Subject: 24 V actuator for our ventilation flaps

We build ventilation flaps and roof hatches for livestock trailers, and our staff still open them by hand. We need an electric linear actuator, 20,000 a year.

It should travel 300 mm, push and pull 150 N, and reach 45 mm/s unloaded. A full stroke against 150 N may take 12 seconds. With the power off it must hold 150 N. Duty is 2 minutes in 20. Flaps freeze or get blocked, so it must survive a jam with the power on, in either direction.

Our brackets exist. Their 6 mm pins are parallel, 425 mm apart closed and 725 mm open, and swing freely, so the load stays in line. The rear fork is 15 mm wide inside and the front one 21 mm. The base of each fork is 15 mm from its pin, and the cheeks are rounded to 12 mm about the pin. Across its length the actuator must stay within 95 mm, and within 50 mm along the pins, including the cable's exit but not the free cable. Mass: 1.3 kg at most.

Each flap has a two-wire 24 V DC supply from a reversing switch, good for 2 A while running. Reversing the polarity is the only control. The actuator must stop by itself within 2 mm of each end, then run back when reversed. Please give it half a metre of cable with bare ends; people will tug on it. It gets dust and splashed water: IP54.

We know you as a maker of small geared drives in series. You assemble by hand at benches with small presses and jigs, and you have no line for circuit boards. Please design within that.

The designer's answer:

**1. The motor lies beside the rod, because the closed length is short**

The pins leave 425 - 300 = 125 mm for the rear eye, drive, nut and front guide. A motor in line with the screw would add at least its own 66 mm, and 491 mm does not fit the brackets. So the motor lies beside the tube, 33 mm from the screw: 19.5 mm for its shell, 13 mm for the tube and 0.5 mm between them.

**2. A screw that is fast and holds at a standstill**

A ball screw runs back under load and would hang on a brake at every stop. A two-start trapezoidal screw with 6 mm lead has a slope of about 0.18, more than the 0.12 friction I expect, so it runs back too. I take Tr12x3. Its slope is 3 / (π x 10.5) = 0.09, and its efficiency about 42%. If friction falls to 0.05, 150 N still puts about 5 N mm on the rotor. I expect the motor's drag, about 7 N mm, to hold that while the trailer stands.

**3. Two gear stages, because one wheel would be too tall**

The screw needs 900 rpm for 45 mm/s. One stage of about 6:1 over 33 mm would need a wheel of 2 x 33 x 5.94 / 6.94 = 56 mm, against 50 mm allowed. Two stages, 14:34 and 18:44 at module 0.6, give 5.94:1. Their centre distances, 14.4 and 18.6 mm, add up to the 33 mm, so all three shafts stand in one line in a case 40 mm high.

**4. Motor torque and current**

I buy a brushed motor, 31 x 66 mm, 5,700 rpm free, with 0.045 N m at 1.4 A.

- Thrust at rated torque: 0.045 x 5.94 x 0.9 x 0.42 x 2π / 0.003 = 212 N. I allow 13 N for seal and key.
- Speed unloaded: 5,700 / 5.94 x 3 / 60 = 48 mm/s before friction.
- At 150 N it gives 0.035 N m. With 0.096 N m at stall (0.045 x 3 / 1.4), it turns at about 3,600 rpm, or 30 mm/s.
- A jam: I size the structure for 450 N either way. At a friction of 0.05 a stall gives 450 x 0.63 / 0.42 = 675 N; the structure has still to be worked out for that. A thermal protector in the motor cuts the stall.

**5. One bearing takes the thrust both ways**

A 698 ball bearing sits in the gearbox plate between a shoulder and a circlip. On the screw it sits between a shoulder and the output gear's hub, which a second circlip holds. The thrust then runs through plate, cover and rear lug, so the tube carries none of it and needs only a 1.4 mm wall. In a jammed pull the two M3 cover screws nearest the screw's axis take the most, 450 x 35.4 / 51.3 / 2 = 155 N each.

**6. Rod, nut and guides**

The rod is 20 x 2 mm aluminium tube. As a column over 725 mm it would buckle at π² x 70,000 x 4,640 / 725² = 6,100 N. The screw's 8.5 mm root, over the same length, would still bear π² x 210,000 x 256 / 725² = 1,010 N. An acetal nut screws into the rod. About 27 mm of full thread gives 450 mm² of flank, so 150 N is 0.33 MPa. At 0.33 m/s of sliding that makes 0.11 MPa m/s, about the limit of dry acetal; heat and wear in grease have to be tested.

The nut must not turn with the screw. I could leave that to your pins, but then the rod would spin before mounting. So the tube has a flat-sided chamber, in which an arm and a lug on the nut slide.

At full stroke only 57 mm lie between the nut's rear and the guide's front, and the eye is 322 mm further out. The actuator relies on your free pins to keep side load away.

**7. Stopping at both ends on two wires**

Cutting off on motor current needs a board, and it confuses a frozen flap with the end of travel. Two normally closed microswitches in the chamber carry the motor current instead. A diode across each lets the rod back away. They open 1.7 mm before the end. I expect the rod to coast 0.4 mm loaded and 3 mm unloaded, so with nominal parts it stops within 1.3 mm either way. Hard stops lie 4.5 mm beyond each end: the bearing boss behind, and the guide on the screw's tip in front.

**8. Keeping water out of a case that breathes**

Each stroke displaces π/4 x 2² x 30 = 94 cm³. In a closed case that would draw water past the seals, so a membrane vent in the cover's rear face passes the air. At 45 mm/s that is 14 cm³/s; the membrane's pressure drop is still to be worked out. Flat gaskets close the gearbox, both tube ends and the motor flange, and O-rings close the motor shell. The rod's O-ring has a 1.5 mm cord squeezed by 0.2 mm. A 20 degree cone on the rod's tip lets it slide on uncut.

**9. Cable and wiring**

The cable enters through a moulded strain relief with a block inside the wall. Cable, motor and switch strip are wired separately and meet in two keyed connectors in the gearbox. A fence keeps the wires off the output gear.

**Making, at 20,000 a year**

- Gearbox halves, motor flange and end cap: zinc die castings. The plate's bearing seat, motor pilot and pin holes are cut in one set-up, so the gear centres do not depend on reclamping.
- Gears: sintered steel, hardened, because the stepped gear leaves a hob no room to run out.
- Tube: extruded 6063 with screw ports and chamber in the section; only its ends are machined.
- Motor sleeve and rod: drawn aluminium tube, turned and anodised. Rod plug: turned from bar.
- Screw: C45 with a rolled thread, whose smooth flanks suit a plastic nut.
- Nut, guides, front cap, switch strip and strain relief: moulded. The nut's threads are turned.
- Gaskets: cut from NBR sheet.

**Assembly and service**

1. Press the pins into the plate, fit the screw with its bearing, then the bore circlip.
2. Lay in the rear tube gasket, run on the nut, fit the tip guide, screw on the rod and pin it.
3. Screw on the flange and motor; bond the sleeve and end cap.
4. Fit the switch strip, then the tube, screwed from the gear side. The output gear would cover these screws, so it follows later.
5. Fit the front gasket, rod guide, seal and cap.
6. Fit the gears, plug in the connectors and close the cover.

The rod seal can be changed from the front with four screws. The motor comes off with its bonded shell, once the stepped gear and the cable's connector are out of the way and the motor's leads are freed from the connectors.

**Check against the brief**

The model that follows has neither the screw's brake nor the changeover switches named below; both hold up its release. With them in, pin distances, envelope and mass must be checked again.

- Stroke, pin distances and forks: met; 300 mm, 425 and 725 mm. The 14 mm lug and 20 mm rod enter the 15 and 21 mm forks, reach 7.5 and 10 mm past the pins (15 allowed), and leave the cheeks 13.5 and 15.6 mm (12 needed).
- Envelope: met; about 84 x 41 mm over the strain relief, against 95 x 50 mm.
- Mass: about 1.1 kg estimated; to be weighed.
- 150 N: about 200 N calculated at rated torque; screw friction to be tested.
- 45 mm/s: to be tested; the margin is small: seal and key leave 46.6 mm/s, so the motor may be 3% slow at most.
- Loaded stroke: about 10 s calculated; to be tested.
- Holding unpowered: missed on the road; to be tested at a standstill, and under vibration once the brake is in. This is the price of the speed. On the road the screw's friction can all but vanish, and 150 N then puts 150 x 3 / (2π x 5.94) = 12 N mm on the rotor, more than its drag. So that no hatch sinks onto anyone, the screw needs a brake that grips when the load turns it, either way, and frees when the motor does; it costs room in the gearbox.
- Jam: to be tested. At 450 N the bearing carries about half its static rating, where handbooks allow so small a bore a quarter in pure thrust; that takes a larger bearing, or its maker's release for rare jams. Until the protector cuts the stall, the motor draws 3 A; whether your supply, good for 2 A while running, bears that so long has to be checked.
- Stopping within 2 mm: missed when all tolerances add up; to be tested. I expect 1.3 mm at the nominal switch point; its ±0.3 mm adds 0.3 x 4.5 / 3 = 0.45 mm on the cam's ramp, and 0.6 mm of play and tolerance can add 0.9 mm more, 2.65 mm in all; a flap whose weight drives a slippery screw coasts further still. The cam's flat lies only 0.2 mm past the lowest switch point when all tolerances add up. Changeover switches that short the motor as they open, through a diode that blocks when the supply is reversed, must cut the 3 mm coast; how far, and where they must then open, has to be tested, and they cost extra wiring.
- Control by polarity alone, on two wires: met; the diodes let the rod run back from either end.
- Hand assembly, no circuit boards: met; the diodes are soldered to the switches' tags.
- Current: 1.5 A expected with cold grease; to be tested.
- Duty: about 14 W of motor heat at full load (27 W in, 13 W out); to be tested.
- IP54: to be tested.
- Cable: length met, about 0.6 m against 0.5 m; pull to be tested.

design.py (build123d, millimetres) builds the pieces and their assembly, and ends with product, the parts list, where each made piece names the folder of its shop programs. Its other words: bodies: what moves as one, the first standing still; joins: how the copies of a body hold; joints: a tree, each at 0 in the pose drawn; flexible: thin and springy; couples: gears, screws, belts and cables; followers: pushed along until they touch; cables: drawn only; order: each copy with the way it comes from, and how far; show: about six seconds of the product at work; stands: false if it is held, hung or bolted down; mounted: what a wall, door or bench holds; in_place: wound, tied or threaded where it sits; carries: the load of its use; yearly: how many are made in a year; spec: the ratings, loads, sizes and flows of such a product; drives: what moves each axis; tools: tool points with their payload; tolerances: datums, sizes and fits that matter, by piece. Part 1 of 2:

FILE: design.py
"""Electric linear actuator, 24 V DC, 300 mm stroke, 150 N, 45 mm/s.

Each piece is drawn with z pointing forward along the rod and y up. A station (_AT) is a distance forward of the rear mounting hole.
"""

import math

from build123d import *


# ---- Ratings and main sizes
STROKE = 300
THRUST, STALL_THRUST = 150, 450
SPEED = 45  # the top speed, unloaded
HOLE_DISTANCE = 425
PIN_HOLE_D = 6.4  # both mounting holes, for 6 mm clevis pins
PIN_HOLE_MOUTH = 8
OVERTRAVEL = 4.5  # from each end of the stroke to its hard stop; the unloaded motor coasts 3
DRAFT = 1
CORE_DRAFT = 2
PLASTIC_DRAFT = 0.6
LEAD_IN = 0.3

# ---- Gear train, 14:34 and 18:44
MODULE = 0.6
PRESSURE_ANGLE = 20
BACKLASH = 0.12
PINION_TEETH, WHEEL_TEETH, STEP_TEETH, OUTPUT_TEETH = 14, 34, 18, 44
PINION_SHIFT = 0.3
AXLE_X = -MODULE * (STEP_TEETH + OUTPUT_TEETH) / 2
MOTOR_X = AXLE_X - MODULE * (PINION_TEETH + WHEEL_TEETH) / 2
PINION_W, WHEEL_W, STEP_W, OUTPUT_W = 4.5, 3.6, 5.4, 4
PINION_BORE, PINION_FLAT = 3.25, 1.25  # slips over the motor's flatted shaft, and is bonded
STEP_BORE, GEAR_BUSH_L = 5, 4
BUSH_TIGHT = 0.025  # sintered bushes to ISO 2795: r7 outside
GEAR_BUSH_BORE = 3.04  # once both bushes are pressed in, one mandrel sizes them in line
HUB_D, HUB_L, HUB_ROOT_R, CLIP_PLAY = 11, 5, 0.6, 0.1
GEAR_BORE = 8
GEAR_FLAT = 3.05  # from the axis

# ---- Gearbox
CASE_R = 20
CASE_SIDE = 22
CASE_BEVEL = 3.5
CASE_CORNER_R = 3.5
AXIS_Z = CASE_R
COVER_AT = 13.5
COVER_DEPTH = 13.6
COVER_WALL = 2
COVER_EDGE_R = 1
GASKET_T, GASKET_GAP = 0.5, 0.4  # free and squeezed
GASKET_W = 3
END_GASKET_T, END_GASKET_GAP = 1, 0.8  # under the motor's flange and at both ends of the tube
PLATE_AT = COVER_AT + COVER_DEPTH + GASKET_GAP
PLATE_T = 5
PLATE_FRONT_AT = PLATE_AT + PLATE_T
TRAY_DEPTH, RIM_W, RIM_STEP = 3, 2.6, 0.6
COLLAR_L, COLLAR_GROW, COLLAR_PLAY = 9, 2, 0.25
COLLAR_VALLEY_R, COLLAR_EDGE_R, COLLAR_FOOT_R = 3, 0.8, 0.8
LUG_W, LUG_T, LUG_END, LUG_CROWN, LUG_CORNER_R = 22, 14, 7.5, 3, 2
POST_D, POST_H = 6, 6  # posts for the cover screws, which also limit the gasket's squeeze
POST_SEAT_D, POST_SEAT_DEPTH, POST_PAD_D = 6.5, 0.5, 9.2
HEAD_POCKET_D, HEAD_POCKET_DEPTH = 6.9, 3.3  # for the cover screws' heads
POSTS = [(x, side * y) for x, y in ((15.9, 13.8), (-35.4, 13.8)) for side in (1, -1)]
POST_TAP_DEPTH, POST_DRILL_DEPTH = 7.5, 8.5
M3, M3_DRILL, M3_CLEAR, LOCK_WASHER_T = 3, 2.5, 3.4, 0.8
AXLE_D, AXLE_L, AXLE_BOSS_D, AXLE_FACE = 3, 16, 7, 0.9
AXLE_SLIP_D, AXLE_SLIP_DEPTH = 3.03, 3
DOWEL_D, DOWEL_L, DOWEL_X, DOWEL_Y, DOWEL_BOSS_D = 2.5, 8, 17.5, 7, 5.6
DOWEL_SLOT_W, DOWEL_SLOT_L, DOWEL_SLOT_DEPTH = 2.53, 3.2, 4.5  # the axle pin locates the cover, the dowel only clocks it
PIN_TIGHT = 0.02  # the plate's pin holes take undersize reamers
REAM_STOCK, REAM_SHORT = 0.1, 0.6  # a reamed hole is drilled so much smaller, and so much deeper
SHIM_D, SHIM_T, GEAR_FLOAT = 6, 0.5, 0.15  # the stepped gear floats so much each way
BEARING_BORE, BEARING_D, BEARING_W, BEARING_SPLIT = 8, 19, 6, 11.5  # 698
BEARING_SEAT_D = BEARING_D - 0.005  # 19 K7
BEARING_BOSS_D, BEARING_LIP, BEARING_SHOULDER_D = 22.3, 1.5, 15.5
BORE_CLIP_T, BORE_GROOVE_D, BORE_GROOVE_W = 1, 20, 1.1  # DIN 472
SHAFT_CLIP_T, SHAFT_GROOVE_D, SHAFT_GROOVE_W = 0.8, 7.6, 0.9  # DIN 471
BUSH_BORE, BUSH_D, BUSH_L, BUSH_BOSS_D, BUSH_TOP = 6, 10, 6, 14, 5.5
LUG_CORE_D, LUG_CORE_DEPTH = 8, 8.5
LUG_SLOT_X, LUG_SLOT_W, LUG_SLOT_H, LUG_SLOT_DEPTH = 7.7, 2.8, 9, 17  # cored either side of the eye
RIB_T, RIB_H, RIB_ANGLES = 1.6, 1.8, (45, 90, 135, 225, 270, 315)
VENT_X, VENT_Y, VENT_D, VENT_ROOM_D, VENT_ROOM_DEPTH = -44.5, -3, 2.5, 5.5, 0.8  # the rod pumps 94 cm3 a stroke through it
MEMBRANE_D, MEMBRANE_T = 9, 0.3
GUARD_T, GUARD_OFF, GUARD_FROM, GUARD_TO, GUARD_H = 1.5, 7.9, -6, 3.2, 11  # carries the cable's connector clear of the pinion
FENCE_T, FENCE_FROM, FENCE_TO, FENCE_Y, FENCE_H = 1.4, -5, 4, -15, 8  # keeps the wires off the output gear
LEDGE_X, LEDGE_Y, LEDGE_L, LEDGE_W = -19, -16, 7, 5.4  # carries the switches' connector
WIRE_SLOT, WIRE_SLOT_W = ((12.8, -8.1), (16.6, -6.2)), 3.6  # lies inside the tube's gasket, and lets the switches' plug through
WIRE_HOLE_D, WIRE_HOLE_R, MOTOR_WIRE_ANGLES = 2.95, 15.9, (238, 283)

WHEEL_AT = PLATE_AT + AXLE_FACE - SHIM_T - GEAR_FLOAT - STEP_W - WHEEL_W
OUTPUT_AT = PLATE_FRONT_AT - HUB_L - OUTPUT_W
COVER_AXLE_FACE = WHEEL_AT - SHIM_T - GEAR_FLOAT - COVER_AT
COVER_POST_FACE = PLATE_AT - POST_H - COVER_AT

# ---- Motor and its shell
MOTOR_D, MOTOR_L, MOTOR_PILOT_D, MOTOR_PILOT_H = 31, 66, 13, 4
MOTOR_SHAFT_D, MOTOR_SHAFT_L, MOTOR_SCREW_R, MOTOR_SCREW_ANGLE, MOTOR_THREAD_L = 3.175, 16.2, 12.5, 40, 5  # 1/8 inch shaft, two M3 at 25
MOTOR_SHAFT_ACROSS = 2.8  # across its flat
MOTOR_TAB_R, MOTOR_TAB_L, MOTOR_TAB_W, MOTOR_TAB_T = 10, 6, 3, 0.5
SHELL_D, SHELL_END_L, SHELL_EDGE_R, SLEEVE_L = 39, 6, 0.6, 70
SHELL_FLOOR, SLEEVE_WALL = 2, 2
SLEEVE_SEAT_D, SLEEVE_SEAT_L, SEAT_LEAD_IN = 37, 7, 0.2
SEAM_CORD, SEAM_GAP = 1, 0.8
SPIGOT_D, FLANGE_ROOM_D, END_ROOM_D = SLEEVE_SEAT_D - 0.05, 32.8, 34.6  # the end cap's mouth clears the wires
SPIGOT_TOP = SHELL_END_L + SEAM_GAP + SLEEVE_SEAT_L  # the spigot bottoms in the sleeve and so sets the ring's squeeze
FOOT_D, FOOT_GASKET_BORE, FOOT_GASKET_D = 35.2, 35.4, 38.6  # the flange stands on its foot, and the gasket lies in the rebate round it
FLANGE_PILOT_D, FLANGE_WIRE_D, FLANGE_WIRE_R, WIRE_GROOVE_W = 13.2, 2.6, 16, 3.1
WIRE_SLEEVE_BORE, WIRE_SLEEVE_L = 2, 4.5
MOTOR_AT = PLATE_FRONT_AT + SHELL_FLOOR
SLEEVE_AT = PLATE_FRONT_AT + SHELL_END_L + SEAM_GAP
SHELL_END_AT = SLEEVE_AT + SLEEVE_L + SEAM_GAP + SHELL_END_L

# ---- Outer tube, front cap and rod guide
CAP_AT = 401
TUBE_AT = PLATE_FRONT_AT + END_GASKET_GAP
TUBE_L = CAP_AT - END_GASKET_GAP - TUBE_AT
TUBE_R, TUBE_SIDE, TUBE_FLAT, TUBE_RIB_R, TUBE_VALLEY_R, TUBE_CORNER_R = 13, 20.4, 11.4, 3.2, 1.2, 0.8
TUBE_WALL = 1.4
PORT_CIRCLE_R, PORT_ANGLES = 14.6, (55, 137, 223, 305)
PORT_D, PORT_SLIT, PORT_MOUTH = 2.3, 1.3, 2.6  # for ST2.9 screws
TRACK_X, TRACK_W, TRACK_H = 16.2, 1.15, 1.2  # ribs that hold the switch strip
CHAMBER_X, CHAMBER_Y, TUBE_BORE_R = TUBE_SIDE - TUBE_WALL, TUBE_FLAT - TUBE_WALL, TUBE_R - TUBE_WALL
TUBE_GASKET_GROW, TUBE_GASKET_W = 0.2, 1.55
LAND_D, LAND_REACH = 8, 13.4  # the tube bottoms on four lands inside its gasket, so that it stands on metal
CAP_T, CAP_GROW, CAP_EDGE_R, CAP_SCREW_D, CAP_WASHER_T = 5.5, 0.3, 0.8, 3.2, 0.5
CAP_HOLE_D, CAP_RIM_D, CAP_RIM_H = 21, 23, 0.7  # only the guide and the seal touch the rod
CAP_POCKET_X, CAP_POCKET_W, CAP_POCKET_H, CAP_POCKET_DEPTH, CAP_WALL = 14.4, 7.6, 18.4, 3.4, 1.8
SEAL_CORD, SEAL_GROOVE_D, SEAL_GROOVE_W = 1.5, 22.6, 2  # 13% squeeze
SEAL_LEAD_L, SEAL_LEAD_ANGLE = 1, 20  # to ISO 3601-2; the guide's nose fills it
GUIDE_FLANGE_D, GUIDE_FLANGE_T, GUIDE_D, GUIDE_BORE, GUIDE_L, GUIDE_SEAT_D = 24.2, 1.5, 23, 20.2, 10, 24.4
GUIDE_NOSE_D = SEAL_GROOVE_D - 0.2
GUIDE_GATE_FLAT = 11.6  # keeps the gate's scar off the cap

# ---- Rod, nut and lead screw
ROD_D, ROD_TIP, ROD_EDGE = 20, 10, 0.5
ROD_LEAD_L, ROD_LEAD_R = 1, 2  # the seal's lead-in on the rod's end, to ISO 3601-2, and its blend into the running face
ROD_BORE, ROD_THREAD_D, ROD_THREAD_PITCH, ROD_THREAD_L = 16, 17, 1, 21  # M17x1
ROD_SEAT_D, ROD_SEAT_L = 17.25, 6.5  # the nut's pilot takes the rod's bending off the thread
LOCK_PIN_D, LOCK_PIN_L, LOCK_PIN_OVER, LOCK_HEAD_D, LOCK_HEAD_H = 2, 3, 2.15, 3.5, 1.2  # ISO 8746
LOCK_PIN_Z, LOCK_HOLE_R = 3.5, 6.8  # from the rod's end, and the floor of the nut's holes
PLUG_SEAT_D, PLUG_L, PLUG_HEAD = 16.5, 19, 1
PLUG_D = PLUG_SEAT_D - 0.06  # the gap takes the epoxy
LEAD, SCREW_D, SCREW_ROOT_D, FLANK_ANGLE = 3, 12, 8.5, 15  # Tr12x3 to ISO 2904
NUT_BORE, NUT_ROOT_D, FLANK_PLAY = 9, 12.5, 0.1  # the nut's thread is drawn plain
PITCH_R = (SCREW_D - LEAD / 2) / 2
NUT_AT = PLATE_FRONT_AT + COLLAR_L + OVERTRAVEL
NUT_BLOCK_L, NUT_SPIGOT_L, NUT_RELIEF_D, NUT_RELIEF_L, THREAD_CHAMFER = 15, 18, 15.6, 2, 0.7
NUT_L = NUT_BLOCK_L + NUT_SPIGOT_L
NUT_PILOT_D, NUT_PILOT_L = ROD_SEAT_D - 0.05, 6
NUT_MOUTH_D, NUT_MOUTH_L = 12.8, 5  # clears the run-out of the screw's thread
NUT_R, NUT_SIDE, NUT_KEY_X, NUT_KEY_Y, NUT_ARM_X = TUBE_BORE_R - 0.2, 10, 9.4, CHAMBER_Y - 0.15, 16
NUT_LUG_X, NUT_LUG_Y = 12, -6.6  # bridges the screw port's slit and bears on 3 x 6 of the chamber's floor
NUT_SKIRT, NUT_HUB_R, NUT_POCKET_DEPTH = 1.2, 7.6, 12
CAM_FROM, CAM_TO, CAM_RISE = 4.5, 10.5, 3  # the flat between the ramps outlasts the overtravel
ROD_AT = NUT_AT + NUT_BLOCK_L
ROD_HOLE_Z = HOLE_DISTANCE - ROD_AT
ROD_L = ROD_HOLE_Z + ROD_TIP - PLUG_HEAD
PLUG_HOLE_Z = PLUG_L + PLUG_HEAD - ROD_TIP
TIP_GUIDE_AT = ROD_AT + NUT_SPIGOT_L + STROKE + OVERTRAVEL
TIP_GUIDE_D, TIP_GUIDE_BORE, TIP_GUIDE_L, TIP_GUIDE_FLATS = 15.7, 8.15, 7, 13.6
TIP_SEAT_D, TIP_SEAT_L = 8, TIP_GUIDE_L - 0.2  # short of the guide, so that the washer clamps it
M4, M4_DRILL, TIP_TAP_DEPTH, TIP_DRILL_DEPTH, TIP_WASHER_T, TIP_LOCK_T = 4, 3.3, 8.5, 11, 1, 0.9
SCREW_AT = COVER_AT
TAIL_D, TAIL_L = BUSH_BORE - 0.08, 7  # its play takes up the cover's position tolerance
GEAR_SEAT_D, JOURNAL_D = GEAR_BORE - 0.06, BEARING_BORE + 0.005  # the journal is 8 k6
BAR_D, RUNOUT_L = 2 * PITCH_R, 7  # the thread is rolled up out of the bar, whose plain end is the bearing's shoulder
SCREW_FLAT = GEAR_FLAT - 0.05
CLIP_Z = OUTPUT_AT - CLIP_PLAY - SCREW_AT  # places along the screw, from its tail
JOURNAL_Z = PLATE_FRONT_AT - SCREW_AT
SHOULDER_Z = JOURNAL_Z + BEARING_W
THREAD_FROM = SHOULDER_Z + RUNOUT_L
THREAD_TO = TIP_GUIDE_AT - SCREW_AT
SCREW_L = THREAD_TO + TIP_SEAT_L

# ---- Limit switches, diodes and their strip
SWITCH_L, SWITCH_H, SWITCH_T, SWITCH_BELOW = 19.8, 10.2, 6.4, 2.9
SWITCH_PITCH, SWITCH_HOLE = 9.5, 2.35
PLUNGER_X, PLUNGER_D, PLUNGER_L = -2.5, 2, 5.4
PLUNGER_FREE, PLUNGER_STOP = 10.7, 7.8  # above the mounting holes; it stands 11 at most and switches at 10 +-0.3
CAM_HEIGHT = 8.9  # with 0.6 of play and tolerance either way, the flat stays 0.2 past the lowest switch point and 0.5 off the stop, and the ramp's mouth 0.3 over the plunger
CAM_LAP = 0.25  # at each end of the stroke the plunger stands so far short of the flat
TERMINALS_X, TERMINAL_W, TERMINAL_L, TERMINAL_T = (-8, 8), 2, 3.2, 0.5
COMMON, CLOSED = range(2)
SWITCH_Y = -2.8
STRIP_T, STRIP_PLAY = 1.3, 0.15
STRIP_AT, STRIP_L = PLATE_FRONT_AT, 335
STRIP_X = CHAMBER_X - STRIP_PLAY - STRIP_T
GATE_NOTCH_L, GATE_NOTCH_DEPTH = 8, 0.5  # keeps the gate's scar off the tube
STRIP_SCREW_X, STRIP_BOSS_W, STRIP_BOSS_L, STRIP_HOLE_L = 15.1, 5.4, 9.8, 8.5  # a screw draws the strip against the plate, which fixes both switch points
PEG_D, PEG_PROUD, PEG_HEAD_D, PEG_HEAD_H = SWITCH_HOLE - 0.15, 2.1, 4.2, 0.5  # one peg of each pair is hot-staked
DUCT_Y, DUCT_W, DUCT_DEPTH, DUCT_WALL, DUCT_GAP = -6.6, 1.3, 4, 1, 13  # the duct pinches the wires
FACING = (1, -1)  # the normally closed terminals point toward the middle of the stroke
SWITCHES_AT = [NUT_AT + end - way * (CAM_LAP + PLUNGER_X) for end, way in zip((CAM_FROM, STROKE + CAM_TO), FACING)]
TERMINAL_X = STRIP_X - SWITCH_T / 2
CAM_Y = SWITCH_Y + CAM_HEIGHT
PLUNGERS_PRESSED = (PLUNGER_FREE - CAM_HEIGHT, 0)
DIODE_D, DIODE_L, DIODE_LEAD_D, DIODE_Y = 3.5, 6.5, 0.8, -7.7

# ---- Connectors
SOCKET_L, SOCKET_W, SOCKET_T = 10, 6.4, 4.2
INSERT_L, INSERT_W, INSERT_T, INSERT_DEPTH = 7, 5, 2.8, 5  # the plug, and how deep it sits in its socket
KEY_W, KEY_H, POLE_PITCH = 1.2, 0.4, 2
MATED_L = SOCKET_L + INSERT_L - INSERT_DEPTH
SUPPLY_HEADING, SUPPLY_OFF, SUPPLY_FROM = 275, 10.7, -6.7  # the cable's connector lies along the guard
LIMITS_X, LIMITS_Y, LIMITS_AT = -24, -14.8, PLATE_AT + RIM_STEP - SOCKET_W / 2  # the switches' connector stands on the ledge

# ---- Cable and strain relief
CABLE_D, WIRE_D, WIRE_BEND_R = 4.5, 1.5, 4.7
RELIEF_ANGLE, RELIEF_AT = 145, 21.5
RELIEF_D, RELIEF_TIP_D, RELIEF_STAND, RELIEF_BEND_R, RELIEF_TILT, RELIEF_L = 9, 7, 5.8, 5.5, 17, 19
RELIEF_FLANGE_W, RELIEF_FLANGE_T = 10.4, 1.3
ANCHOR_W, ANCHOR_T, ANCHOR_TOP = 12.4, 3.2, 5.4  # the block inside the wall that takes the cable's pull
TOE_L, TOE_R = 2.9, 16.9  # its toe hooks behind the plate's rim
RELIEF_GROOVES, RELIEF_GROOVE_PITCH, RELIEF_GROOVE_R = 4, 2, 0.55
NOTCH_W, NOTCH_DRAFT, NOTCH_SQUEEZE = 7.6, 3, 0.4
RELIEF_FOOT = COVER_AT + COVER_DEPTH - RELIEF_AT
COIL_TIE, COIL_TIE_HEADING, BAND_W, BAND_T = (96, -39), 30, 4.5, 0.6

BASE = (Align.CENTER, Align.CENTER, Align.MIN)


def polar(r, angle, x=0):
    return x + r * math.cos(math.radians(angle)), r * math.sin(math.radians(angle))


def slope(angle):
    return math.tan(math.radians(angle))


def by_guard(off, along):
    """A place off the motor's axis and along the cable's connector."""
    (x, y), (dx, dy) = polar(off, SUPPLY_HEADING - 90, MOTOR_X), polar(along, SUPPLY_HEADING)
    return x + dx, y + dy


PORTS = [polar(PORT_CIRCLE_R, a) for a in PORT_ANGLES]
MOTOR_SCREWS = [polar(MOTOR_SCREW_R, MOTOR_SCREW_ANGLE + a) for a in (0, 180)]


# ---- Shared sketches and features
def drafted(sketch, start, end, angle=DRAFT, edge_r=0):
    """The sketch, drawn from z = start to z = end and narrowing by its draft; edge_r rounds the far edge."""
    way = Vector(0, 0, end - start).normalized()
    with BuildPart() as prism:
        for face in sketch.faces():
            straight = Solid.extrude(face.moved(Location((0, 0, start))), way * abs(end - start))
            add(straight.draft([wall for wall in straight.faces() if abs(wall.normal_at().Z) < 0.5], Plane((0, 0, start), z_dir=way), angle))
        if edge_r:
            fillet(prism.edges().group_by(Axis.Z)[-1 if end > start else 0], edge_r)
    return prism.part


def rounded(sketch, inside=0, outside=0):
    """The sketch with a radius in its inside corners and another on its outside ones."""
    faces = []
    for face in sketch.faces():
        outline = face.outer_wire()
        for amount in (inside, -inside - outside, outside):
            outline = outline.offset_2d(amount) if amount else outline
        faces.append(Face(outline))
    return Sketch(faces)


def discs(d, *centres):
    with BuildSketch() as sketch:
        with Locations(*centres or [(0, 0)]):
            Circle(d / 2)
    return sketch.sketch


def slots(width, *ends):
    with BuildSketch() as sketch:
        for a, b in ends:
            SlotCenterPoint(((a[0] + b[0]) / 2, (a[1] + b[1]) / 2), b, width)
    return sketch.sketch


def turned(*profile):
    """A solid of revolution about z through the points (radius, z)."""
    with BuildPart() as solid:
        with BuildSketch(Plane.XZ):
            with BuildLine():
                Polyline(*profile, close=True)
            make_face()
        revolve(axis=Axis.Z)
    return solid.part


def bore(d, mouth, *steps, lead_in=LEAD_IN):
    """The room of a hole with a chamfered mouth at z = mouth; steps are the (diameter, z) of its wall from there on."""
    way = math.copysign(1, steps[-1][1] - mouth)
    return turned((0, mouth), (d / 2 + lead_in, mouth), (d / 2, mouth + way * lead_in), *[(size / 2, z) for size, z in steps], (0, steps[-1][1]))


def case_outline(inset=0):
    with BuildSketch() as outline:
        half, side, bevel = CASE_R - inset, CASE_SIDE - inset, CASE_BEVEL - inset * (2 - math.sqrt(2))
        with BuildLine():
            Polyline((MOTOR_X, -half), (side - bevel, -half), (side, bevel - half), (side, half - bevel), (side - bevel, half), (MOTOR_X, half))
            ThreePointArc((MOTOR_X, half), (MOTOR_X - half, 0), (MOTOR_X, -half))
        make_face()
        fillet(outline.vertices().filter_by_position(Axis.X, 0, CASE_SIDE), CASE_CORNER_R - inset)
    return outline.sketch


def case_room(inset, boss_d=0, centres=(), grow=0):
    """The room inside a gearbox half, less the screw bosses and the dowel's boss, which run into its wall."""
    with BuildSketch() as room:
        add(case_outline(inset))
        add(slots(DOWEL_BOSS_D + grow, ((DOWEL_X, DOWEL_Y), (CASE_SIDE, DOWEL_Y))), mode=Mode.SUBTRACT)
        if centres:
            with Locations((DOWEL_X - (DOWEL_BOSS_D + grow) / 2, DOWEL_Y)):
                Rectangle(CASE_R, CASE_R, align=Align.MIN, mode=Mode.SUBTRACT)
        for x, y in centres:
            add(slots(boss_d, ((x, y), (x + (boss_d if x > 0 else 0), y + math.copysign(boss_d, y)))), mode=Mode.SUBTRACT)
    return rounded(room.sketch, outside=0.7)


def tube_outline(grow=0, side=None, valley_r=None):
    """The round body, its four screw ribs and the flat-sided switch chamber."""
    with BuildSketch() as outline:
        Circle(TUBE_R + grow)
        side = side or TUBE_SIDE + grow
        with Locations((side / 2, 0)):
            RectangleRounded(side, 2 * (TUBE_FLAT + grow), TUBE_CORNER_R + grow / 3)
        with Locations(*PORTS):
            Circle(TUBE_RIB_R + grow)
    return rounded(outline.sketch, valley_r or TUBE_VALLEY_R - min(grow, 0.2))


def tube_inset(inset):
    return Sketch([Face(tube_outline().face().outer_wire().offset_2d(-inset))])


def flatted(d, flat):
    """A round with a flat toward +y."""
    with BuildSketch() as outline:
        Circle(d / 2)
        with Locations((0, flat)):
            Rectangle(d, d, align=(Align.CENTER, Align.MIN), mode=Mode.SUBTRACT)
    return outline.sketch


def gear_outline(teeth, shift=0):
    """Involute teeth with round roots; one tooth points along x."""
    pitch_r, alpha = MODULE * teeth / 2, math.radians(PRESSURE_ANGLE)
    base_r, tip_r, foot_r, root_r = pitch_r * math.cos(alpha), *(pitch_r + MODULE * (shift + k) for k in (1, -1, -1.25))
    thick = MODULE * (math.pi / 2 + 2 * shift * math.tan(alpha)) - BACKLASH / 2

    def half_angle(r):
        roll = math.acos(min(base_r / r, 1))
        return math.degrees(thick / 2 / pitch_r + math.tan(alpha) - alpha - math.tan(roll) + roll)

    radii = [foot_r + (tip_r - foot_r) * k / 5 for k in range(6)]
    with BuildSketch() as outline:
        with BuildLine():
            for middle in (360 * k / teeth for k in range(teeth)):
                rising, falling = ([polar(r, middle + side * half_angle(r)) for r in radii[::-side]] for side in (-1, 1))
                Spline(*rising)
                ThreePointArc(rising[-1], polar(tip_r, middle), falling[0])
                Spline(*falling)
                ThreePointArc(falling[-1], polar(root_r, middle + 180 / teeth), polar(foot_r, middle + 360 / teeth - half_angle(foot_r)))
        make_face()
    return outline.sketch


def thread_turn():
    """One right-hand turn of the screw's Tr12x3 groove, centred on z = 0 at +x."""
    inner_r, outer_r = SCREW_ROOT_D / 2, SCREW_D / 2 + 0.3
    inner, outer = ((LEAD + 2 * FLANK_PLAY) / 4 + (r - PITCH_R) * slope(FLANK_ANGLE) for r in (inner_r, outer_r))
    with BuildPart() as groove:
        with BuildLine() as path:
            Helix(LEAD, LEAD, PITCH_R)
        with BuildSketch(Plane.XZ):
            Polygon((inner_r, -inner), (outer_r, -outer), (outer_r, outer), (inner_r, inner), align=None)
        sweep(path=path.line, is_frenet=True)
    return groove.part


def notch_outline(width, foot):
    """A U across the cable's axis, open toward the gasket."""
    with BuildSketch() as outline:
        with BuildLine():
            x, y = polar(width / 2, -NOTCH_DRAFT)
            spread = x + (foot - y) * slope(NOTCH_DRAFT)
            ThreePointArc((-x, y), (0, -width / 2), (x, y))
            Polyline((x, y), (spread, foot), (-spread, foot), (-x, y))
        make_face()
    return outline.sketch


def cable_notch(reach):
    """The notch through the cover's wall, out to reach from the motor's axis."""
    inside = CASE_R - 2 * COVER_WALL
    with BuildPart() as notch:
        with BuildSketch(Plane((*polar(inside, RELIEF_ANGLE, MOTOR_X), RELIEF_AT - COVER_AT), x_dir=(*polar(1, RELIEF_ANGLE + 90), 0), z_dir=(*polar(1, RELIEF_ANGLE), 0))):
            add(notch_outline(NOTCH_W, RELIEF_FOOT + 2))
        extrude(amount=reach - inside)
    return notch.part


# ---- Gearbox
def plate_casting(stock=0):
    """Die-cast zinc; z = 0 is the gasket face. stock stands on the faces that are milled."""
    front, collar_end = PLATE_T, PLATE_T + COLLAR_L
    with BuildSketch() as collar_gap:  # the collar is open where the motor comes close
        with Locations((-TUBE_R, 0)):
            Rectangle(TUBE_R / 2, 2 * PORTS[1][1] + 1)
    with BuildSketch() as ledge:
        with Locations((LEDGE_X, LEDGE_Y)):
            RectangleRounded(LEDGE_L, LEDGE_W, 1)
    with BuildSketch(Plane.XY.offset(front)) as lands:
        add(tube_inset(TUBE_WALL + 0.1))
        add(discs(LAND_D, *PORTS), mode=Mode.INTERSECT)
        Circle(LAND_REACH, mode=Mode.INTERSECT)
        add(discs(M3_CLEAR, *PORTS), mode=Mode.SUBTRACT)
    outline = tube_outline(COLLAR_GROW, CASE_SIDE, COLLAR_VALLEY_R)
    with BuildPart() as blend:  # the fillet at the collar's foot stops short of the plate's edge and of the motor
        add(drafted(outline, 0, collar_end))
        Box(4 * CASE_R, 4 * CASE_R, front, align=BASE)
        fillet([e for e in blend.edges().filter_by_position(Axis.Z, front, front) if e.center().length < 1.5 * CASE_R], COLLAR_FOOT_R)
        add(drafted(case_outline(COLLAR_FOOT_R) - discs(SHELL_D + 1, (MOTOR_X, 0)), front - 1, front + 2 * COLLAR_FOOT_R), mode=Mode.INTERSECT)
    with BuildPart() as collar:
        add(drafted(outline, 0, collar_end, edge_r=COLLAR_EDGE_R))
        add(blend.part)
        add(drafted(tube_outline(COLLAR_PLAY + COLLAR_L * slope(DRAFT)), collar_end, front), mode=Mode.SUBTRACT)
        add(drafted(collar_gap.sketch, collar_end, front, CORE_DRAFT), mode=Mode.SUBTRACT)
    with BuildPart() as plate:
        add(drafted(case_outline(), 0, front, edge_r=0.5))
        if stock:
            extrude(case_outline(), stock, dir=(0, 0, -1))
        add(collar.part)
        extrude(lands.sketch, END_GASKET_GAP, dir=(0, 0, 1))
        add(drafted(discs(BEARING_BOSS_D), front, collar_end, edge_r=0.4))
        extrude(case_outline(RIM_W).moved(Location((0, 0, -stock))), stock + RIM_STEP, dir=(0, 0, 1), mode=Mode.SUBTRACT)
        add(drafted(case_room(RIM_W, POST_D, POSTS), RIM_STEP, TRAY_DEPTH, CORE_DRAFT, 0.4), mode=Mode.SUBTRACT)
        add(drafted(discs(POST_D - 0.05, *POSTS), RIM_STEP, -POST_H - stock))
        add(drafted(discs(BEARING_BOSS_D + 0.4), TRAY_DEPTH, BEARING_LIP, CORE_DRAFT))
        add(drafted(discs(AXLE_BOSS_D, (AXLE_X, 0)), TRAY_DEPTH, AXLE_FACE - stock, CORE_DRAFT))
        add(drafted(slots(GUARD_T, (by_guard(GUARD_OFF, GUARD_FROM), by_guard(GUARD_OFF, GUARD_TO))), TRAY_DEPTH, TRAY_DEPTH - GUARD_H))
        add(drafted(ledge.sketch, TRAY_DEPTH, RIM_STEP, CORE_DRAFT))
        add(drafted(slots(FENCE_T, ((FENCE_FROM, FENCE_Y), (FENCE_TO, FENCE_Y))), TRAY_DEPTH, TRAY_DEPTH - FENCE_H))
        add(drafted(discs(BEARING_D - 0.6), BEARING_LIP, front + BEARING_W - stock), mode=Mode.SUBTRACT)
        add(drafted(discs(BEARING_SHOULDER_D), collar_end, front, CORE_DRAFT), mode=Mode.SUBTRACT)
        cored = [
            discs(MOTOR_PILOT_D - 0.5, (MOTOR_X, 0)),
            discs(M3_CLEAR, *PORTS, (STRIP_SCREW_X, 0), *[(MOTOR_X + x, y) for x, y in MOTOR_SCREWS]),
            slots(WIRE_SLOT_W, WIRE_SLOT),
        ]
        for holes in cored:
            add(drafted(holes, TRAY_DEPTH, front, CORE_DRAFT), mode=Mode.SUBTRACT)
        add(drafted(discs(WIRE_HOLE_D, *[polar(WIRE_HOLE_R, a, MOTOR_X) for a in MOTOR_WIRE_ANGLES]), RIM_STEP, front), mode=Mode.SUBTRACT)
    return plate.part


def make_gearbox_plate():
    with BuildPart() as plate:
        add(plate_casting())
        groove = PLATE_T - BORE_GROOVE_W
        seat = [(BEARING_SEAT_D, groove), (BORE_GROOVE_D, groove), (BORE_GROOVE_D, PLATE_T), (BEARING_SEAT_D, PLATE_T), (BEARING_SEAT_D, PLATE_T + BEARING_W)]
        add(bore(BEARING_SEAT_D, BEARING_LIP, *seat), mode=Mode.SUBTRACT)
        for x, y, d, mouth in ((MOTOR_X, 0, MOTOR_PILOT_D, TRAY_DEPTH), (AXLE_X, 0, AXLE_D - PIN_TIGHT, AXLE_FACE), (DOWEL_X, DOWEL_Y, DOWEL_D - PIN_TIGHT, RIM_STEP)):
            with Locations((x, y)):
                add(bore(d, mouth, (d, PLATE_T)), mode=Mode.SUBTRACT)
        tapped, drilled = POST_TAP_DEPTH - POST_H, POST_DRILL_DEPTH - POST_H
        with Locations(*POSTS):
            add(bore(M3, -POST_H, (M3, tapped), (M3_DRILL, tapped), (M3_DRILL, drilled), lead_in=0.15), mode=Mode.SUBTRACT)
    return plate.part


def lug_slots(grow=0):
    reach = (LUG_SLOT_H - LUG_SLOT_W) / 2
    return slots(LUG_SLOT_W + grow, *[((x, -reach), (x, reach)) for x in (LUG_SLOT_X, -LUG_SLOT_X)])


def cover_casting(stock=0):
    """Die-cast zinc; z = 0 is the rear face, and the lug stands behind it. stock stands on the faces that are milled."""
    ledge, lug_end = COVER_POST_FACE + POST_SEAT_DEPTH, -COVER_AT - LUG_END
    with BuildPart() as lug:
        with BuildSketch(Plane.XZ) as plan:
            with BuildLine():
                shoulder = LUG_W / 2 - (COVER_AT + LUG_END - LUG_CROWN) * slope(DRAFT)
                Polyline((-shoulder, lug_end + LUG_CROWN), (-LUG_W / 2, 0), (LUG_W / 2, 0), (shoulder, lug_end + LUG_CROWN))
                ThreePointArc((shoulder, lug_end + LUG_CROWN), (0, lug_end), (-shoulder, lug_end + LUG_CROWN))
            make_face()
            fillet(plan.vertices().group_by(Axis.Y)[0], LUG_CORNER_R)
        extrude(amount=LUG_T, both=True)
        with BuildSketch(Plane.YZ):
            thin = LUG_T / 2 + 2 * lug_end * slope(DRAFT / 2)
            Polygon((-LUG_T / 2, 0), (-thin, 2 * lug_end), (thin, 2 * lug_end), (LUG_T / 2, 0), align=None)
        extrude(amount=LUG_W, both=True, mode=Mode.INTERSECT)
        fillet([e for e in lug.edges() if abs(e.center().Y) > LUG_T / 3 and e.center().Z < -1], COVER_EDGE_R)
    with BuildPart() as cover:
        add(drafted(case_outline(), COVER_DEPTH, 0, edge_r=COVER_EDGE_R))
        add(lug.part)
        fillet([e for e in cover.edges().filter_by_position(Axis.Z, 0, 0) if abs(e.center().X) < LUG_W / 2 + 0.1 and abs(e.center().Y) < LUG_T], COVER_EDGE_R)
        if stock:
            add(drafted(case_outline(), COVER_DEPTH, COVER_DEPTH + stock, -DRAFT))
        mouth = case_room(COVER_WALL)
        add(drafted(mouth, COVER_DEPTH, ledge), mode=Mode.SUBTRACT)
        if stock:
            add(drafted(mouth, COVER_DEPTH, COVER_DEPTH + stock, -DRAFT), mode=Mode.SUBTRACT)
        add(drafted(case_room(COVER_WALL + 0.2, POST_PAD_D, POSTS, 0.4), ledge, COVER_WALL, edge_r=0.5), mode=Mode.SUBTRACT)
        add(drafted(discs(BUSH_BOSS_D), COVER_WALL, BUSH_TOP, CORE_DRAFT))
        add(drafted(discs(AXLE_BOSS_D - 0.6, (AXLE_X, 0)), COVER_WALL, COVER_AXLE_FACE + stock / 2, CORE_DRAFT))
        for angle in RIB_ANGLES:
            reach = (CASE_R - COVER_WALL) / (abs(math.sin(math.radians(angle))) if 90 < angle < 270 else 1)
            add(drafted(slots(RIB_T, (polar(BUSH_D / 2, angle), polar(reach, angle))), COVER_WALL, COVER_WALL + RIB_H, CORE_DRAFT))
        seat = BUSH_TOP - BUSH_L + stock / 2
        add(drafted(discs(BUSH_D - 0.4), BUSH_TOP, seat), mode=Mode.SUBTRACT)
        add(drafted(discs(LUG_CORE_D), seat, -LUG_CORE_DEPTH, CORE_DRAFT, 2), mode=Mode.SUBTRACT)
        add(drafted(lug_slots(), BUSH_TOP, -LUG_SLOT_DEPTH, edge_r=0.6), mode=Mode.SUBTRACT)
        add(drafted(discs(M3_CLEAR + 0.2, *POSTS), ledge, HEAD_POCKET_DEPTH, 1.5), mode=Mode.SUBTRACT)
        add(drafted(discs(HEAD_POCKET_D, *POSTS), 0, HEAD_POCKET_DEPTH, CORE_DRAFT), mode=Mode.SUBTRACT)
        add(cable_notch(CASE_R + 1), mode=Mode.SUBTRACT)
        add(drafted(discs(VENT_ROOM_D, (VENT_X, VENT_Y)), COVER_WALL, COVER_WALL - VENT_ROOM_DEPTH, CORE_DRAFT), mode=Mode.SUBTRACT)
        add(drafted(discs(VENT_D, (VENT_X, VENT_Y)), 0, COVER_WALL, CORE_DRAFT), mode=Mode.SUBTRACT)
    return cover.part


def pin_hole(half):
    """A mounting hole along z, countersunk at both ends of its length 2 x half."""
    sink = (PIN_HOLE_MOUTH - PIN_HOLE_D) / 2
    side = [(PIN_HOLE_MOUTH / 2 + 1, half + 1), (PIN_HOLE_D / 2, half - sink)]
    return turned((0, half + 1), *side, *[(r, -z) for r, z in side[::-1]], (0, -half - 1))


LUG_HALF = LUG_T / 2 - COVER_AT * slope(DRAFT / 2)  # at the hole
DOWEL_SLOT = [(DOWEL_X + side * (DOWEL_SLOT_L - DOWEL_SLOT_W) / 2, DOWEL_Y) for side in (-1, 1)]


def make_gearbox_cover():
    with BuildPart() as cover:
        add(cover_casting())
        add(bore(BUSH_D, BUSH_TOP, (BUSH_D, BUSH_TOP - BUSH_L)), mode=Mode.SUBTRACT)
        pilot, floor = round(AXLE_SLIP_D - REAM_STOCK, 1), COVER_AXLE_FACE - AXLE_SLIP_DEPTH
        with Locations((AXLE_X, 0)):
            add(bore(AXLE_SLIP_D, COVER_AXLE_FACE, (AXLE_SLIP_D, floor), (pilot, floor), (pilot, floor - REAM_SHORT)), mode=Mode.SUBTRACT)
        extrude(slots(DOWEL_SLOT_W, DOWEL_SLOT).moved(Location((0, 0, COVER_DEPTH))), DOWEL_SLOT_DEPTH, dir=(0, 0, -1), mode=Mode.SUBTRACT)
        add(drafted(slots(DOWEL_SLOT_W + 2 * LEAD_IN, DOWEL_SLOT), COVER_DEPTH, COVER_DEPTH - LEAD_IN, 45), mode=Mode.SUBTRACT)
        with Locations(*[(x, y, COVER_POST_FACE) for x, y in POSTS]):
            Cylinder(POST_SEAT_D / 2, POST_SEAT_DEPTH, align=BASE, mode=Mode.SUBTRACT)
        with Locations(Location((0, 0, -COVER_AT), (90, 0, 0))):
            add(pin_hole(LUG_HALF), mode=Mode.SUBTRACT)
    return cover.part


def make_gasket():
    with BuildPart() as gasket:
        with BuildSketch():
            add(case_outline())
            add(case_outline(GASKET_W), mode=Mode.SUBTRACT)
        extrude(amount=GASKET_T)
    return gasket.part


def make_motor_pinion():
    with BuildPart() as pinion:
        extrude(gear_outline(PINION_TEETH, PINION_SHIFT), PINION_W, dir=(0, 0, 1))
        extrude(flatted(PINION_BORE, PINION_FLAT), PINION_W, dir=(0, 0, 1), mode=Mode.SUBTRACT)
        chamfer(pinion.faces().sort_by(Axis.Z)[-1].inner_wires()[0].edges(), LEAD_IN)
    return pinion.part


def make_stepped_gear():
    with BuildPart() as gear:
        extrude(gear_outline(WHEEL_TEETH, -PINION_SHIFT), WHEEL_W, dir=(0, 0, 1))
        with BuildSketch(Plane.XY.offset(WHEEL_W)):
            add(gear_outline(STEP_TEETH), rotation=180 / STEP_TEETH)
        extrude(amount=STEP_W)
        add(bore(STEP_BORE, WHEEL_W + STEP_W, (STEP_BORE, 0)), mode=Mode.SUBTRACT)
    return gear.part


def make_output_gear():
    with BuildPart() as gear:
        extrude(gear_outline(OUTPUT_TEETH), OUTPUT_W, dir=(0, 0, 1))
        Cylinder(HUB_D / 2, OUTPUT_W + HUB_L, align=BASE)
        fillet(gear.edges().filter_by_position(Axis.Z, OUTPUT_W, OUTPUT_W).sort_by(SortBy.LENGTH)[-1], HUB_ROOT_R)
        extrude(flatted(GEAR_BORE, GEAR_FLAT), OUTPUT_W + HUB_L, dir=(0, 0, 1), mode=Mode.SUBTRACT)
    return gear.part


# ---- Motor shell
def shell_end(room_d, edge_r=0):
    """A die-cast cup on z = 0, whose plain spigot is bonded into the sleeve."""
    with BuildPart() as cup:
        add(drafted(discs(SHELL_D), SHELL_END_L, 0, edge_r=edge_r))
        add(drafted(discs(SPIGOT_D), SHELL_END_L, SPIGOT_TOP, edge_r=SEAT_LEAD_IN))
        add(drafted(discs(room_d), SPIGOT_TOP, SHELL_FLOOR, edge_r=0.4), mode=Mode.SUBTRACT)
    return cup.part


def make_motor_end_cap():
    with BuildPart() as cap:
        add(shell_end(END_ROOM_D, SHELL_EDGE_R))
    return cap.part


def make_motor_flange():
    """The motor's wires rise in two grooves inside the spigot."""
    with BuildPart() as flange:
        add(shell_end(FLANGE_ROOM_D))
        add(make_ring(FOOT_D, SHELL_D + 1, END_GASKET_GAP), mode=Mode.SUBTRACT)
        add(drafted(slots(WIRE_GROOVE_W, *[(polar(MOTOR_TAB_R, a), polar(FLANGE_WIRE_R, a)) for a in MOTOR_WIRE_ANGLES]), SPIGOT_TOP, SHELL_FLOOR), mode=Mode.SUBTRACT)
        for holes in (discs(FLANGE_PILOT_D + 0.1), discs(M3_CLEAR, *MOTOR_SCREWS), discs(FLANGE_WIRE_D, *[polar(FLANGE_WIRE_R, a) for a in MOTOR_WIRE_ANGLES])):
            add(drafted(holes, SHELL_FLOOR + 0.5, 0), mode=Mode.SUBTRACT)
    return flange.part


def make_flange_gasket():
    with BuildPart() as gasket:
        add(make_ring(FOOT_GASKET_BORE, FOOT_GASKET_D, END_GASKET_T))
    return gasket.part


def make_motor_sleeve():
    seat, inside = SLEEVE_SEAT_D / 2, SHELL_D / 2 - SLEEVE_WALL
    end = [(inside, SLEEVE_SEAT_L), (seat, SLEEVE_SEAT_L), (seat, SEAT_LEAD_IN), (seat + SEAT_LEAD_IN, 0), (SHELL_D / 2, 0)]
    with BuildPart() as sleeve:
        add(turned(*end, *[(r, SLEEVE_L - z) for r, z in end[::-1]]))
    return sleeve.part


# ---- Tube and front end
def tube_section():
    with BuildSketch() as room:
        Circle(TUBE_BORE_R)
        Rectangle(CHAMBER_X, 2 * CHAMBER_Y, align=(Align.MIN, Align.CENTER))
        with Locations(*[(TRACK_X + TRACK_W / 2, side * CHAMBER_Y) for side in (1, -1)]):
            Rectangle(TRACK_W, 2 * TRACK_H, mode=Mode.SUBTRACT)
        for angle in PORT_ANGLES:
            with Locations(Location((0, 0, 0), angle)):
                throat = PORT_CIRCLE_R - PORT_D / 2
                Polygon((PORT_CIRCLE_R, -PORT_SLIT / 2), (PORT_CIRCLE_R, PORT_SLIT / 2), (throat, PORT_SLIT / 2), (TUBE_BORE_R - 1, PORT_MOUTH / 2), (TUBE_BORE_R - 1, -PORT_MOUTH / 2), (throat, -PORT_SLIT / 2), align=None)
        with Locations(*PORTS):
            Circle(PORT_D / 2)
    with BuildSketch() as section:
        add(tube_outline())
        add(rounded(room.sketch, 0.3, 0.3), mode=Mode.SUBTRACT)
    return section.sketch


def make_outer_tube():
    with BuildPart() as tube:
        extrude(tube_section(), TUBE_L, dir=(0, 0, 1))
    return tube.part


def make_tube_gasket():
    """A band along the tube's wall, outside the screws."""
    with BuildPart() as gasket:
        with BuildSketch():
            add(tube_outline(TUBE_GASKET_GROW))
            add(tube_inset(TUBE_GASKET_W - TUBE_GASKET_GROW), mode=Mode.SUBTRACT)
        extrude(amount=END_GASKET_T)
    return gasket.part


SEAL_FROM = GUIDE_FLANGE_T + SEAL_LEAD_L


def make_front_cap():
    """z = 0 lies on the tube's gasket. The seal's groove is closed by the rod guide's nose."""
    groove, groove_end, top = SEAL_GROOVE_D / 2, SEAL_FROM + SEAL_GROOVE_W, CAP_T + CAP_RIM_H
    gland = [(groove + SEAL_LEAD_L * slope(SEAL_LEAD_ANGLE), GUIDE_FLANGE_T), (groove, SEAL_FROM), (groove, groove_end), (CAP_HOLE_D / 2, groove_end), (CAP_HOLE_D / 2, top)]
    with BuildSketch() as pocket:
        with Locations((CAP_POCKET_X, 0)):
            Rectangle(CAP_POCKET_W, CAP_POCKET_H)
        Circle(GUIDE_SEAT_D / 2 + CAP_WALL, mode=Mode.SUBTRACT)
    with BuildPart() as cap:
        add(drafted(tube_outline(CAP_GROW), 0, CAP_T, edge_r=CAP_EDGE_R))
        add(drafted(discs(CAP_RIM_D), CAP_T, top, edge_r=0.4))
        add(drafted(discs(GUIDE_SEAT_D), 0, GUIDE_FLANGE_T), mode=Mode.SUBTRACT)
        add(turned((0, GUIDE_FLANGE_T), *gland, (0, top)), mode=Mode.SUBTRACT)
        add(drafted(discs(CAP_SCREW_D, *PORTS), 0, CAP_T, PLASTIC_DRAFT), mode=Mode.SUBTRACT)
        add(drafted(rounded(pocket.sketch, outside=1), 0, CAP_POCKET_DEPTH, edge_r=0.5), mode=Mode.SUBTRACT)
    return cap.part


def make_rod_guide():
    """z = 0 lies on the tube's gasket; the sleeve reaches back into the tube."""
    taper, inside = (GUIDE_L + SEAL_FROM) * slope(PLASTIC_DRAFT), GUIDE_BORE / 2
    with BuildPart() as guide:
        nose = [(GUIDE_NOSE_D / 2, SEAL_FROM), (GUIDE_NOSE_D / 2, GUIDE_FLANGE_T)]
        outer = [*nose, (GUIDE_FLANGE_D / 2, GUIDE_FLANGE_T), (GUIDE_FLANGE_D / 2, 0), (GUIDE_D / 2, 0), (GUIDE_D / 2 - taper, -GUIDE_L)]
        add(turned(*outer, (inside + taper + LEAD_IN, -GUIDE_L), (inside + taper, LEAD_IN - GUIDE_L), (inside, SEAL_FROM)))
        split(bisect_by=Plane.YZ.offset(GUIDE_GATE_FLAT), keep=Keep.BOTTOM)
    return guide.part


# ---- Rod, nut and screw
ROD_END_D = ROD_D - 2 * ROD_LEAD_L * slope(SEAL_LEAD_ANGLE)  # under the squeezed seal's bore, so that the ring clears the plug's seam
PLUG_FACE_D = ROD_END_D - 2 * PLUG_HEAD * slope(SEAL_LEAD_ANGLE)  # the plug's head carries the lead-in on to the tip


def make_rod():
    outside, inside, seat, thread, pilot = ROD_D / 2, ROD_BORE / 2, PLUG_SEAT_D / 2, ROD_THREAD_D / 2, ROD_SEAT_D / 2
    with BuildPart() as rod:
        rear = [(inside, ROD_THREAD_L), (thread, ROD_THREAD_L), (thread, ROD_SEAT_L), (pilot, ROD_SEAT_L), (pilot, 0.2), (pilot + 0.2, 0), (outside - LEAD_IN, 0), (outside, LEAD_IN)]
        front = [(outside, ROD_L - ROD_LEAD_L), (ROD_END_D / 2, ROD_L), (seat + LEAD_IN, ROD_L), (seat, ROD_L - LEAD_IN), (seat, ROD_L - PLUG_L - 1), (inside, ROD_L - PLUG_L - 1)]
        add(turned(*rear, *front))
        fillet(rod.edges().filter_by(GeomType.CIRCLE).group_by(SortBy.RADIUS)[-1].sort_by(Axis.Z)[-1], ROD_LEAD_R)
        with Locations(Location((0, 0, ROD_HOLE_Z), (90, 0, 0))):
            add(pin_hole(outside), mode=Mode.SUBTRACT)
        with Locations((0, 0, LOCK_PIN_Z)):
            Cylinder(LOCK_PIN_D / 2, 2 * ROD_D, rotation=(90, 0, 0), mode=Mode.SUBTRACT)
    return rod.part

def make_rod_plug():
    with BuildPart() as plug:
        Cylinder(PLUG_D / 2, PLUG_L, align=BASE)
        chamfer(plug.edges().group_by(Axis.Z)[0], ROD_EDGE)
        with Locations((0, 0, PLUG_L)):
            Cone(ROD_END_D / 2, PLUG_FACE_D / 2, PLUG_HEAD, align=BASE)
        with Locations((0, 0, PLUG_HOLE_Z)):
            Cylinder(PIN_HOLE_D / 2, ROD_D, rotation=(90, 0, 0), mode=Mode.SUBTRACT)
    return plug.part


def nut_outline(inset=0, arm=True):
    with BuildSketch() as outline:
        Circle(NUT_R - inset)
        with Locations((NUT_SIDE - inset, 0)):
            Rectangle(NUT_R, 2 * NUT_R, align=(Align.MIN, Align.CENTER), mode=Mode.SUBTRACT)
        Rectangle(NUT_KEY_X - inset, 2 * (NUT_KEY_Y - inset), align=(Align.MIN, Align.CENTER))
        if arm:
            with Locations((0, CAM_Y)):
                Rectangle(NUT_ARM_X, NUT_KEY_Y - CAM_Y, align=Align.MIN)
            with Locations((0, -NUT_KEY_Y)):
                Rectangle(NUT_LUG_X, NUT_KEY_Y + NUT_LUG_Y, align=Align.MIN)
    return rounded(outline.sketch, 0.5, 0.5)


def nut_block():
    """The moulded block: arm and lug key it in the tube along an undrafted band, and the ramps under the arm work the switches."""
    with BuildSketch() as pockets:
        add(nut_outline(NUT_SKIRT, arm=False))
        Circle(NUT_HUB_R, mode=Mode.SUBTRACT)
        with PolarLocations(NUT_R, 4):
            Rectangle(NUT_R, NUT_SKIRT, mode=Mode.SUBTRACT)
    with BuildPart() as block:
        extrude(nut_outline().moved(Location((0, 0, CAM_FROM))), CAM_TO - CAM_FROM, dir=(0, 0, 1))
        add(drafted(nut_outline(), CAM_FROM, 0, PLASTIC_DRAFT))
        add(drafted(nut_outline(), CAM_TO, NUT_BLOCK_L, PLASTIC_DRAFT))
        with BuildSketch(Plane.YZ.offset(NUT_SIDE + 0.5)):
            for end, flat in ((0, CAM_FROM), (NUT_BLOCK_L, CAM_TO)):
                Polygon((CAM_Y, flat), (CAM_Y + CAM_RISE, end), (CAM_Y - 1, end), (CAM_Y - 1, flat), align=None)
        extrude(amount=NUT_ARM_X, mode=Mode.SUBTRACT)
        add(drafted(rounded(pockets.sketch, outside=0.4), 0, NUT_POCKET_DEPTH), mode=Mode.SUBTRACT)
    return block.part


def nut_bore(outer_d, waist_d):
    """The bore: a wide mouth behind, and a countersink past the thread's root at both ends."""
    end, mouth = NUT_L, NUT_ROOT_D / 2 + 0.1
    sink, waist = mouth - outer_d / 2, [(waist_d / 2, end / 2)] if waist_d < outer_d else []
    return turned((0, 0), (NUT_MOUTH_D / 2, 0), (mouth, NUT_MOUTH_L), (outer_d / 2, NUT_MOUTH_L + sink), *waist, (outer_d / 2, end - sink), (mouth, end), (0, end))


def lock_hole(side, reach=ROD_D / 2):
    """The blind hole for a lock pin, in the top (1) or the bottom (-1) of the nut's pilot."""
    with BuildPart() as hole:
        with Locations(Location((0, side * LOCK_HOLE_R, NUT_BLOCK_L + LOCK_PIN_Z), (-90 * side, 0, 0))):
            Cylinder(LOCK_PIN_D / 2, reach - LOCK_HOLE_R, align=BASE)
    return hole.part


def make_drive_nut():
    end, thread, pilot_end = NUT_L, ROD_THREAD_D / 2, NUT_BLOCK_L + NUT_PILOT_L
    with BuildPart() as nut:
        add(nut_block())
        pilot = [(NUT_PILOT_D / 2, NUT_BLOCK_L), (NUT_PILOT_D / 2, pilot_end)]
        neck = [(NUT_RELIEF_D / 2, pilot_end), (NUT_RELIEF_D / 2, pilot_end + NUT_RELIEF_L), (thread, pilot_end + NUT_RELIEF_L)]
        add(turned((0, NUT_BLOCK_L), *pilot, *neck, (thread, end - THREAD_CHAMFER), (thread - THREAD_CHAMFER, end), (0, end)))
        add(nut_bore(SCREW_D, SCREW_D), mode=Mode.SUBTRACT)
        add([lock_hole(side) for side in (1, -1)], mode=Mode.SUBTRACT)
    return nut.part


def tail_profile():
    """(radius, z) from the tail: bush journal, gear seat, bearing journal, shoulder."""
    tail, seat, journal = TAIL_D / 2, GEAR_SEAT_D / 2, JOURNAL_D / 2
    return [
        (tail - 0.5, 0), (tail, 0.5), (tail, TAIL_L), (seat - 0.4, TAIL_L), (seat, TAIL_L + 0.4), (seat, JOURNAL_Z - LEAD_IN), (journal, JOURNAL_Z),
        (journal, SHOULDER_Z), (BAR_D / 2, SHOULDER_Z),
    ]


def tip_profile():
    """(radius, z) on from the thread's crest: its chamfer and the seat of the tip guide."""
    tip = TIP_SEAT_D / 2
    return [(SCREW_D / 2, THREAD_TO - 1), (SCREW_D / 2 - 1, THREAD_TO), (tip, THREAD_TO), (tip, SCREW_L - LEAD_IN), (tip - LEAD_IN, SCREW_L)]


def make_lead_screw():
    with BuildPart() as screw:
        add(turned((0, THREAD_FROM), (SCREW_D / 2, THREAD_FROM), *tip_profile(), (0, SCREW_L)).rotate(Axis.Z, -90))
        turns = round((THREAD_TO - THREAD_FROM) / LEAD) + 2
        with Locations(*[(0, 0, THREAD_FROM + (k - 1) * LEAD) for k in range(turns)]):
            add(thread_turn(), mode=Mode.SUBTRACT)
        add(turned((0, 0), *tail_profile(), (BAR_D / 2, THREAD_FROM), (0, THREAD_FROM)).rotate(Axis.Z, -90))
        with Locations((0, 0, CLIP_Z - SHAFT_GROOVE_W)):
            add(turned((SHAFT_GROOVE_D / 2, 0), (SCREW_D, 0), (SCREW_D, SHAFT_GROOVE_W), (SHAFT_GROOVE_D / 2, SHAFT_GROOVE_W)), mode=Mode.SUBTRACT)
        with Locations((0, SCREW_FLAT, 0)):
            Box(SCREW_D, SCREW_D, JOURNAL_Z + LEAD_IN, align=(Align.CENTER, Align.MIN, Align.MIN), mode=Mode.SUBTRACT)
        tapped = SCREW_L - TIP_TAP_DEPTH
        add(bore(M4, SCREW_L, (M4, tapped), (M4_DRILL, tapped), (M4_DRILL, SCREW_L - TIP_DRILL_DEPTH), lead_in=0.2), mode=Mode.SUBTRACT)
    return screw.part


def make_tip_guide():
    """Steadies the screw's tip in the rod; its flats let the air pass."""
    with BuildSketch() as outline:
        Circle(TIP_GUIDE_D / 2)
        Rectangle(TIP_GUIDE_FLATS, 2 * TIP_GUIDE_D, mode=Mode.INTERSECT)
    with BuildPart() as guide:
        add(drafted(rounded(outline.sketch, outside=0.5), 0, TIP_GUIDE_L, PLASTIC_DRAFT))
        add(drafted(discs(TIP_GUIDE_BORE + 2 * TIP_GUIDE_L * slope(PLASTIC_DRAFT)), 0, TIP_GUIDE_L, PLASTIC_DRAFT), mode=Mode.SUBTRACT)
    return guide.part


# ---- Switch strip and strain relief
def strip_hole(start=0):
    with BuildPart() as hole:
        with Locations(Location((start, 0, STRIP_X - STRIP_SCREW_X), (0, 90, 0))):
            Cylinder(PORT_D / 2, STRIP_HOLE_L - start, align=BASE)
    return hole.part


def make_switch_strip(staked=True):
    """It lies along x with its face on z = 0; the screw's boss, the pegs and the wire duct stand toward the rod."""
    middles = [s - STRIP_AT for s in SWITCHES_AT]
    with BuildSketch() as duct:
        with Locations(*[(sum(middles) / 2, DUCT_Y + side * (DUCT_W + DUCT_WALL) / 2) for side in (1, -1)]):
            SlotOverall(middles[1] - middles[0] - 2 * DUCT_GAP, DUCT_WALL)
    with BuildSketch() as boss:
        RectangleRounded(2 * STRIP_BOSS_L, STRIP_BOSS_W, 2)
    with BuildPart() as strip:
        Box(STRIP_L, 2 * (CHAMBER_Y - STRIP_PLAY), STRIP_T, align=(Align.MIN, Align.CENTER, Align.MAX))
        chamfer(strip.edges().filter_by(Axis.Z), 1)
        chamfer(strip.edges().filter_by(Axis.X).group_by(Axis.Z)[0], LEAD_IN)
        with BuildSketch():
            with Locations((STRIP_L / 2, CHAMBER_Y - STRIP_PLAY)):
                Trapezoid(GATE_NOTCH_L, GATE_NOTCH_DEPTH, 45, rotation=180, align=(Align.CENTER, Align.MIN))
        extrude(amount=-STRIP_T, mode=Mode.SUBTRACT)
        add(drafted(boss.sketch, 0, STRIP_X - STRIP_SCREW_X + STRIP_BOSS_W / 2, PLASTIC_DRAFT, 1.6))
        split(bisect_by=Plane.YZ, keep=Keep.TOP)
        add(strip_hole(), mode=Mode.SUBTRACT)
        add(drafted(duct.sketch, 0, DUCT_DEPTH, PLASTIC_DRAFT))
        with Locations(*[(x - way * SWITCH_PITCH / 2, SWITCH_Y) for x, way in zip(middles, FACING)]):
            add(drafted(discs(PEG_D), 0, SWITCH_T - LEAD_IN, PLASTIC_DRAFT, LEAD_IN))
        with Locations(*[(x + way * SWITCH_PITCH / 2, SWITCH_Y) for x, way in zip(middles, FACING)]):
            add(drafted(discs(PEG_D), 0, SWITCH_T if staked else SWITCH_T + PEG_PROUD, PLASTIC_DRAFT, edge_r=0 if staked else LEAD_IN))
            if staked:
                add(drafted(discs(PEG_HEAD_D), SWITCH_T, SWITCH_T + PEG_HEAD_H, edge_r=0.2))
    return strip.part


RELIEF_LEG = Vector(math.sin(math.radians(RELIEF_TILT)), 0, -math.cos(math.radians(RELIEF_TILT)))
RELIEF_KNEE = Vector(RELIEF_STAND, 0, 0)
RELIEF_LEAD = RELIEF_BEND_R * slope((90 - RELIEF_TILT) / 2)  # from the knee's corner to each end of its bend


def round_the_knee(d, start, end):
    """A round section that runs from x = start round the knee, and down the leg as far as end."""
    bend = RELIEF_KNEE - Vector(RELIEF_LEAD, 0, 0), RELIEF_KNEE + RELIEF_LEG * RELIEF_LEAD
    with BuildPart() as run:
        with BuildLine() as path:
            Line((start, 0, 0), bend[0])
            TangentArc(*bend, tangent=(1, 0, 0))
            if end > RELIEF_LEAD:
                Line(bend[1], RELIEF_KNEE + RELIEF_LEG * end)
        with BuildSketch(Plane.YZ.offset(start)):
            Circle(d / 2)
        sweep(path=path.line)
    return run.part


def cable_end():
    """The length of cable that the strain relief is moulded over."""
    return round_the_knee(CABLE_D, -2 * RELIEF_D, RELIEF_L + RELIEF_D)
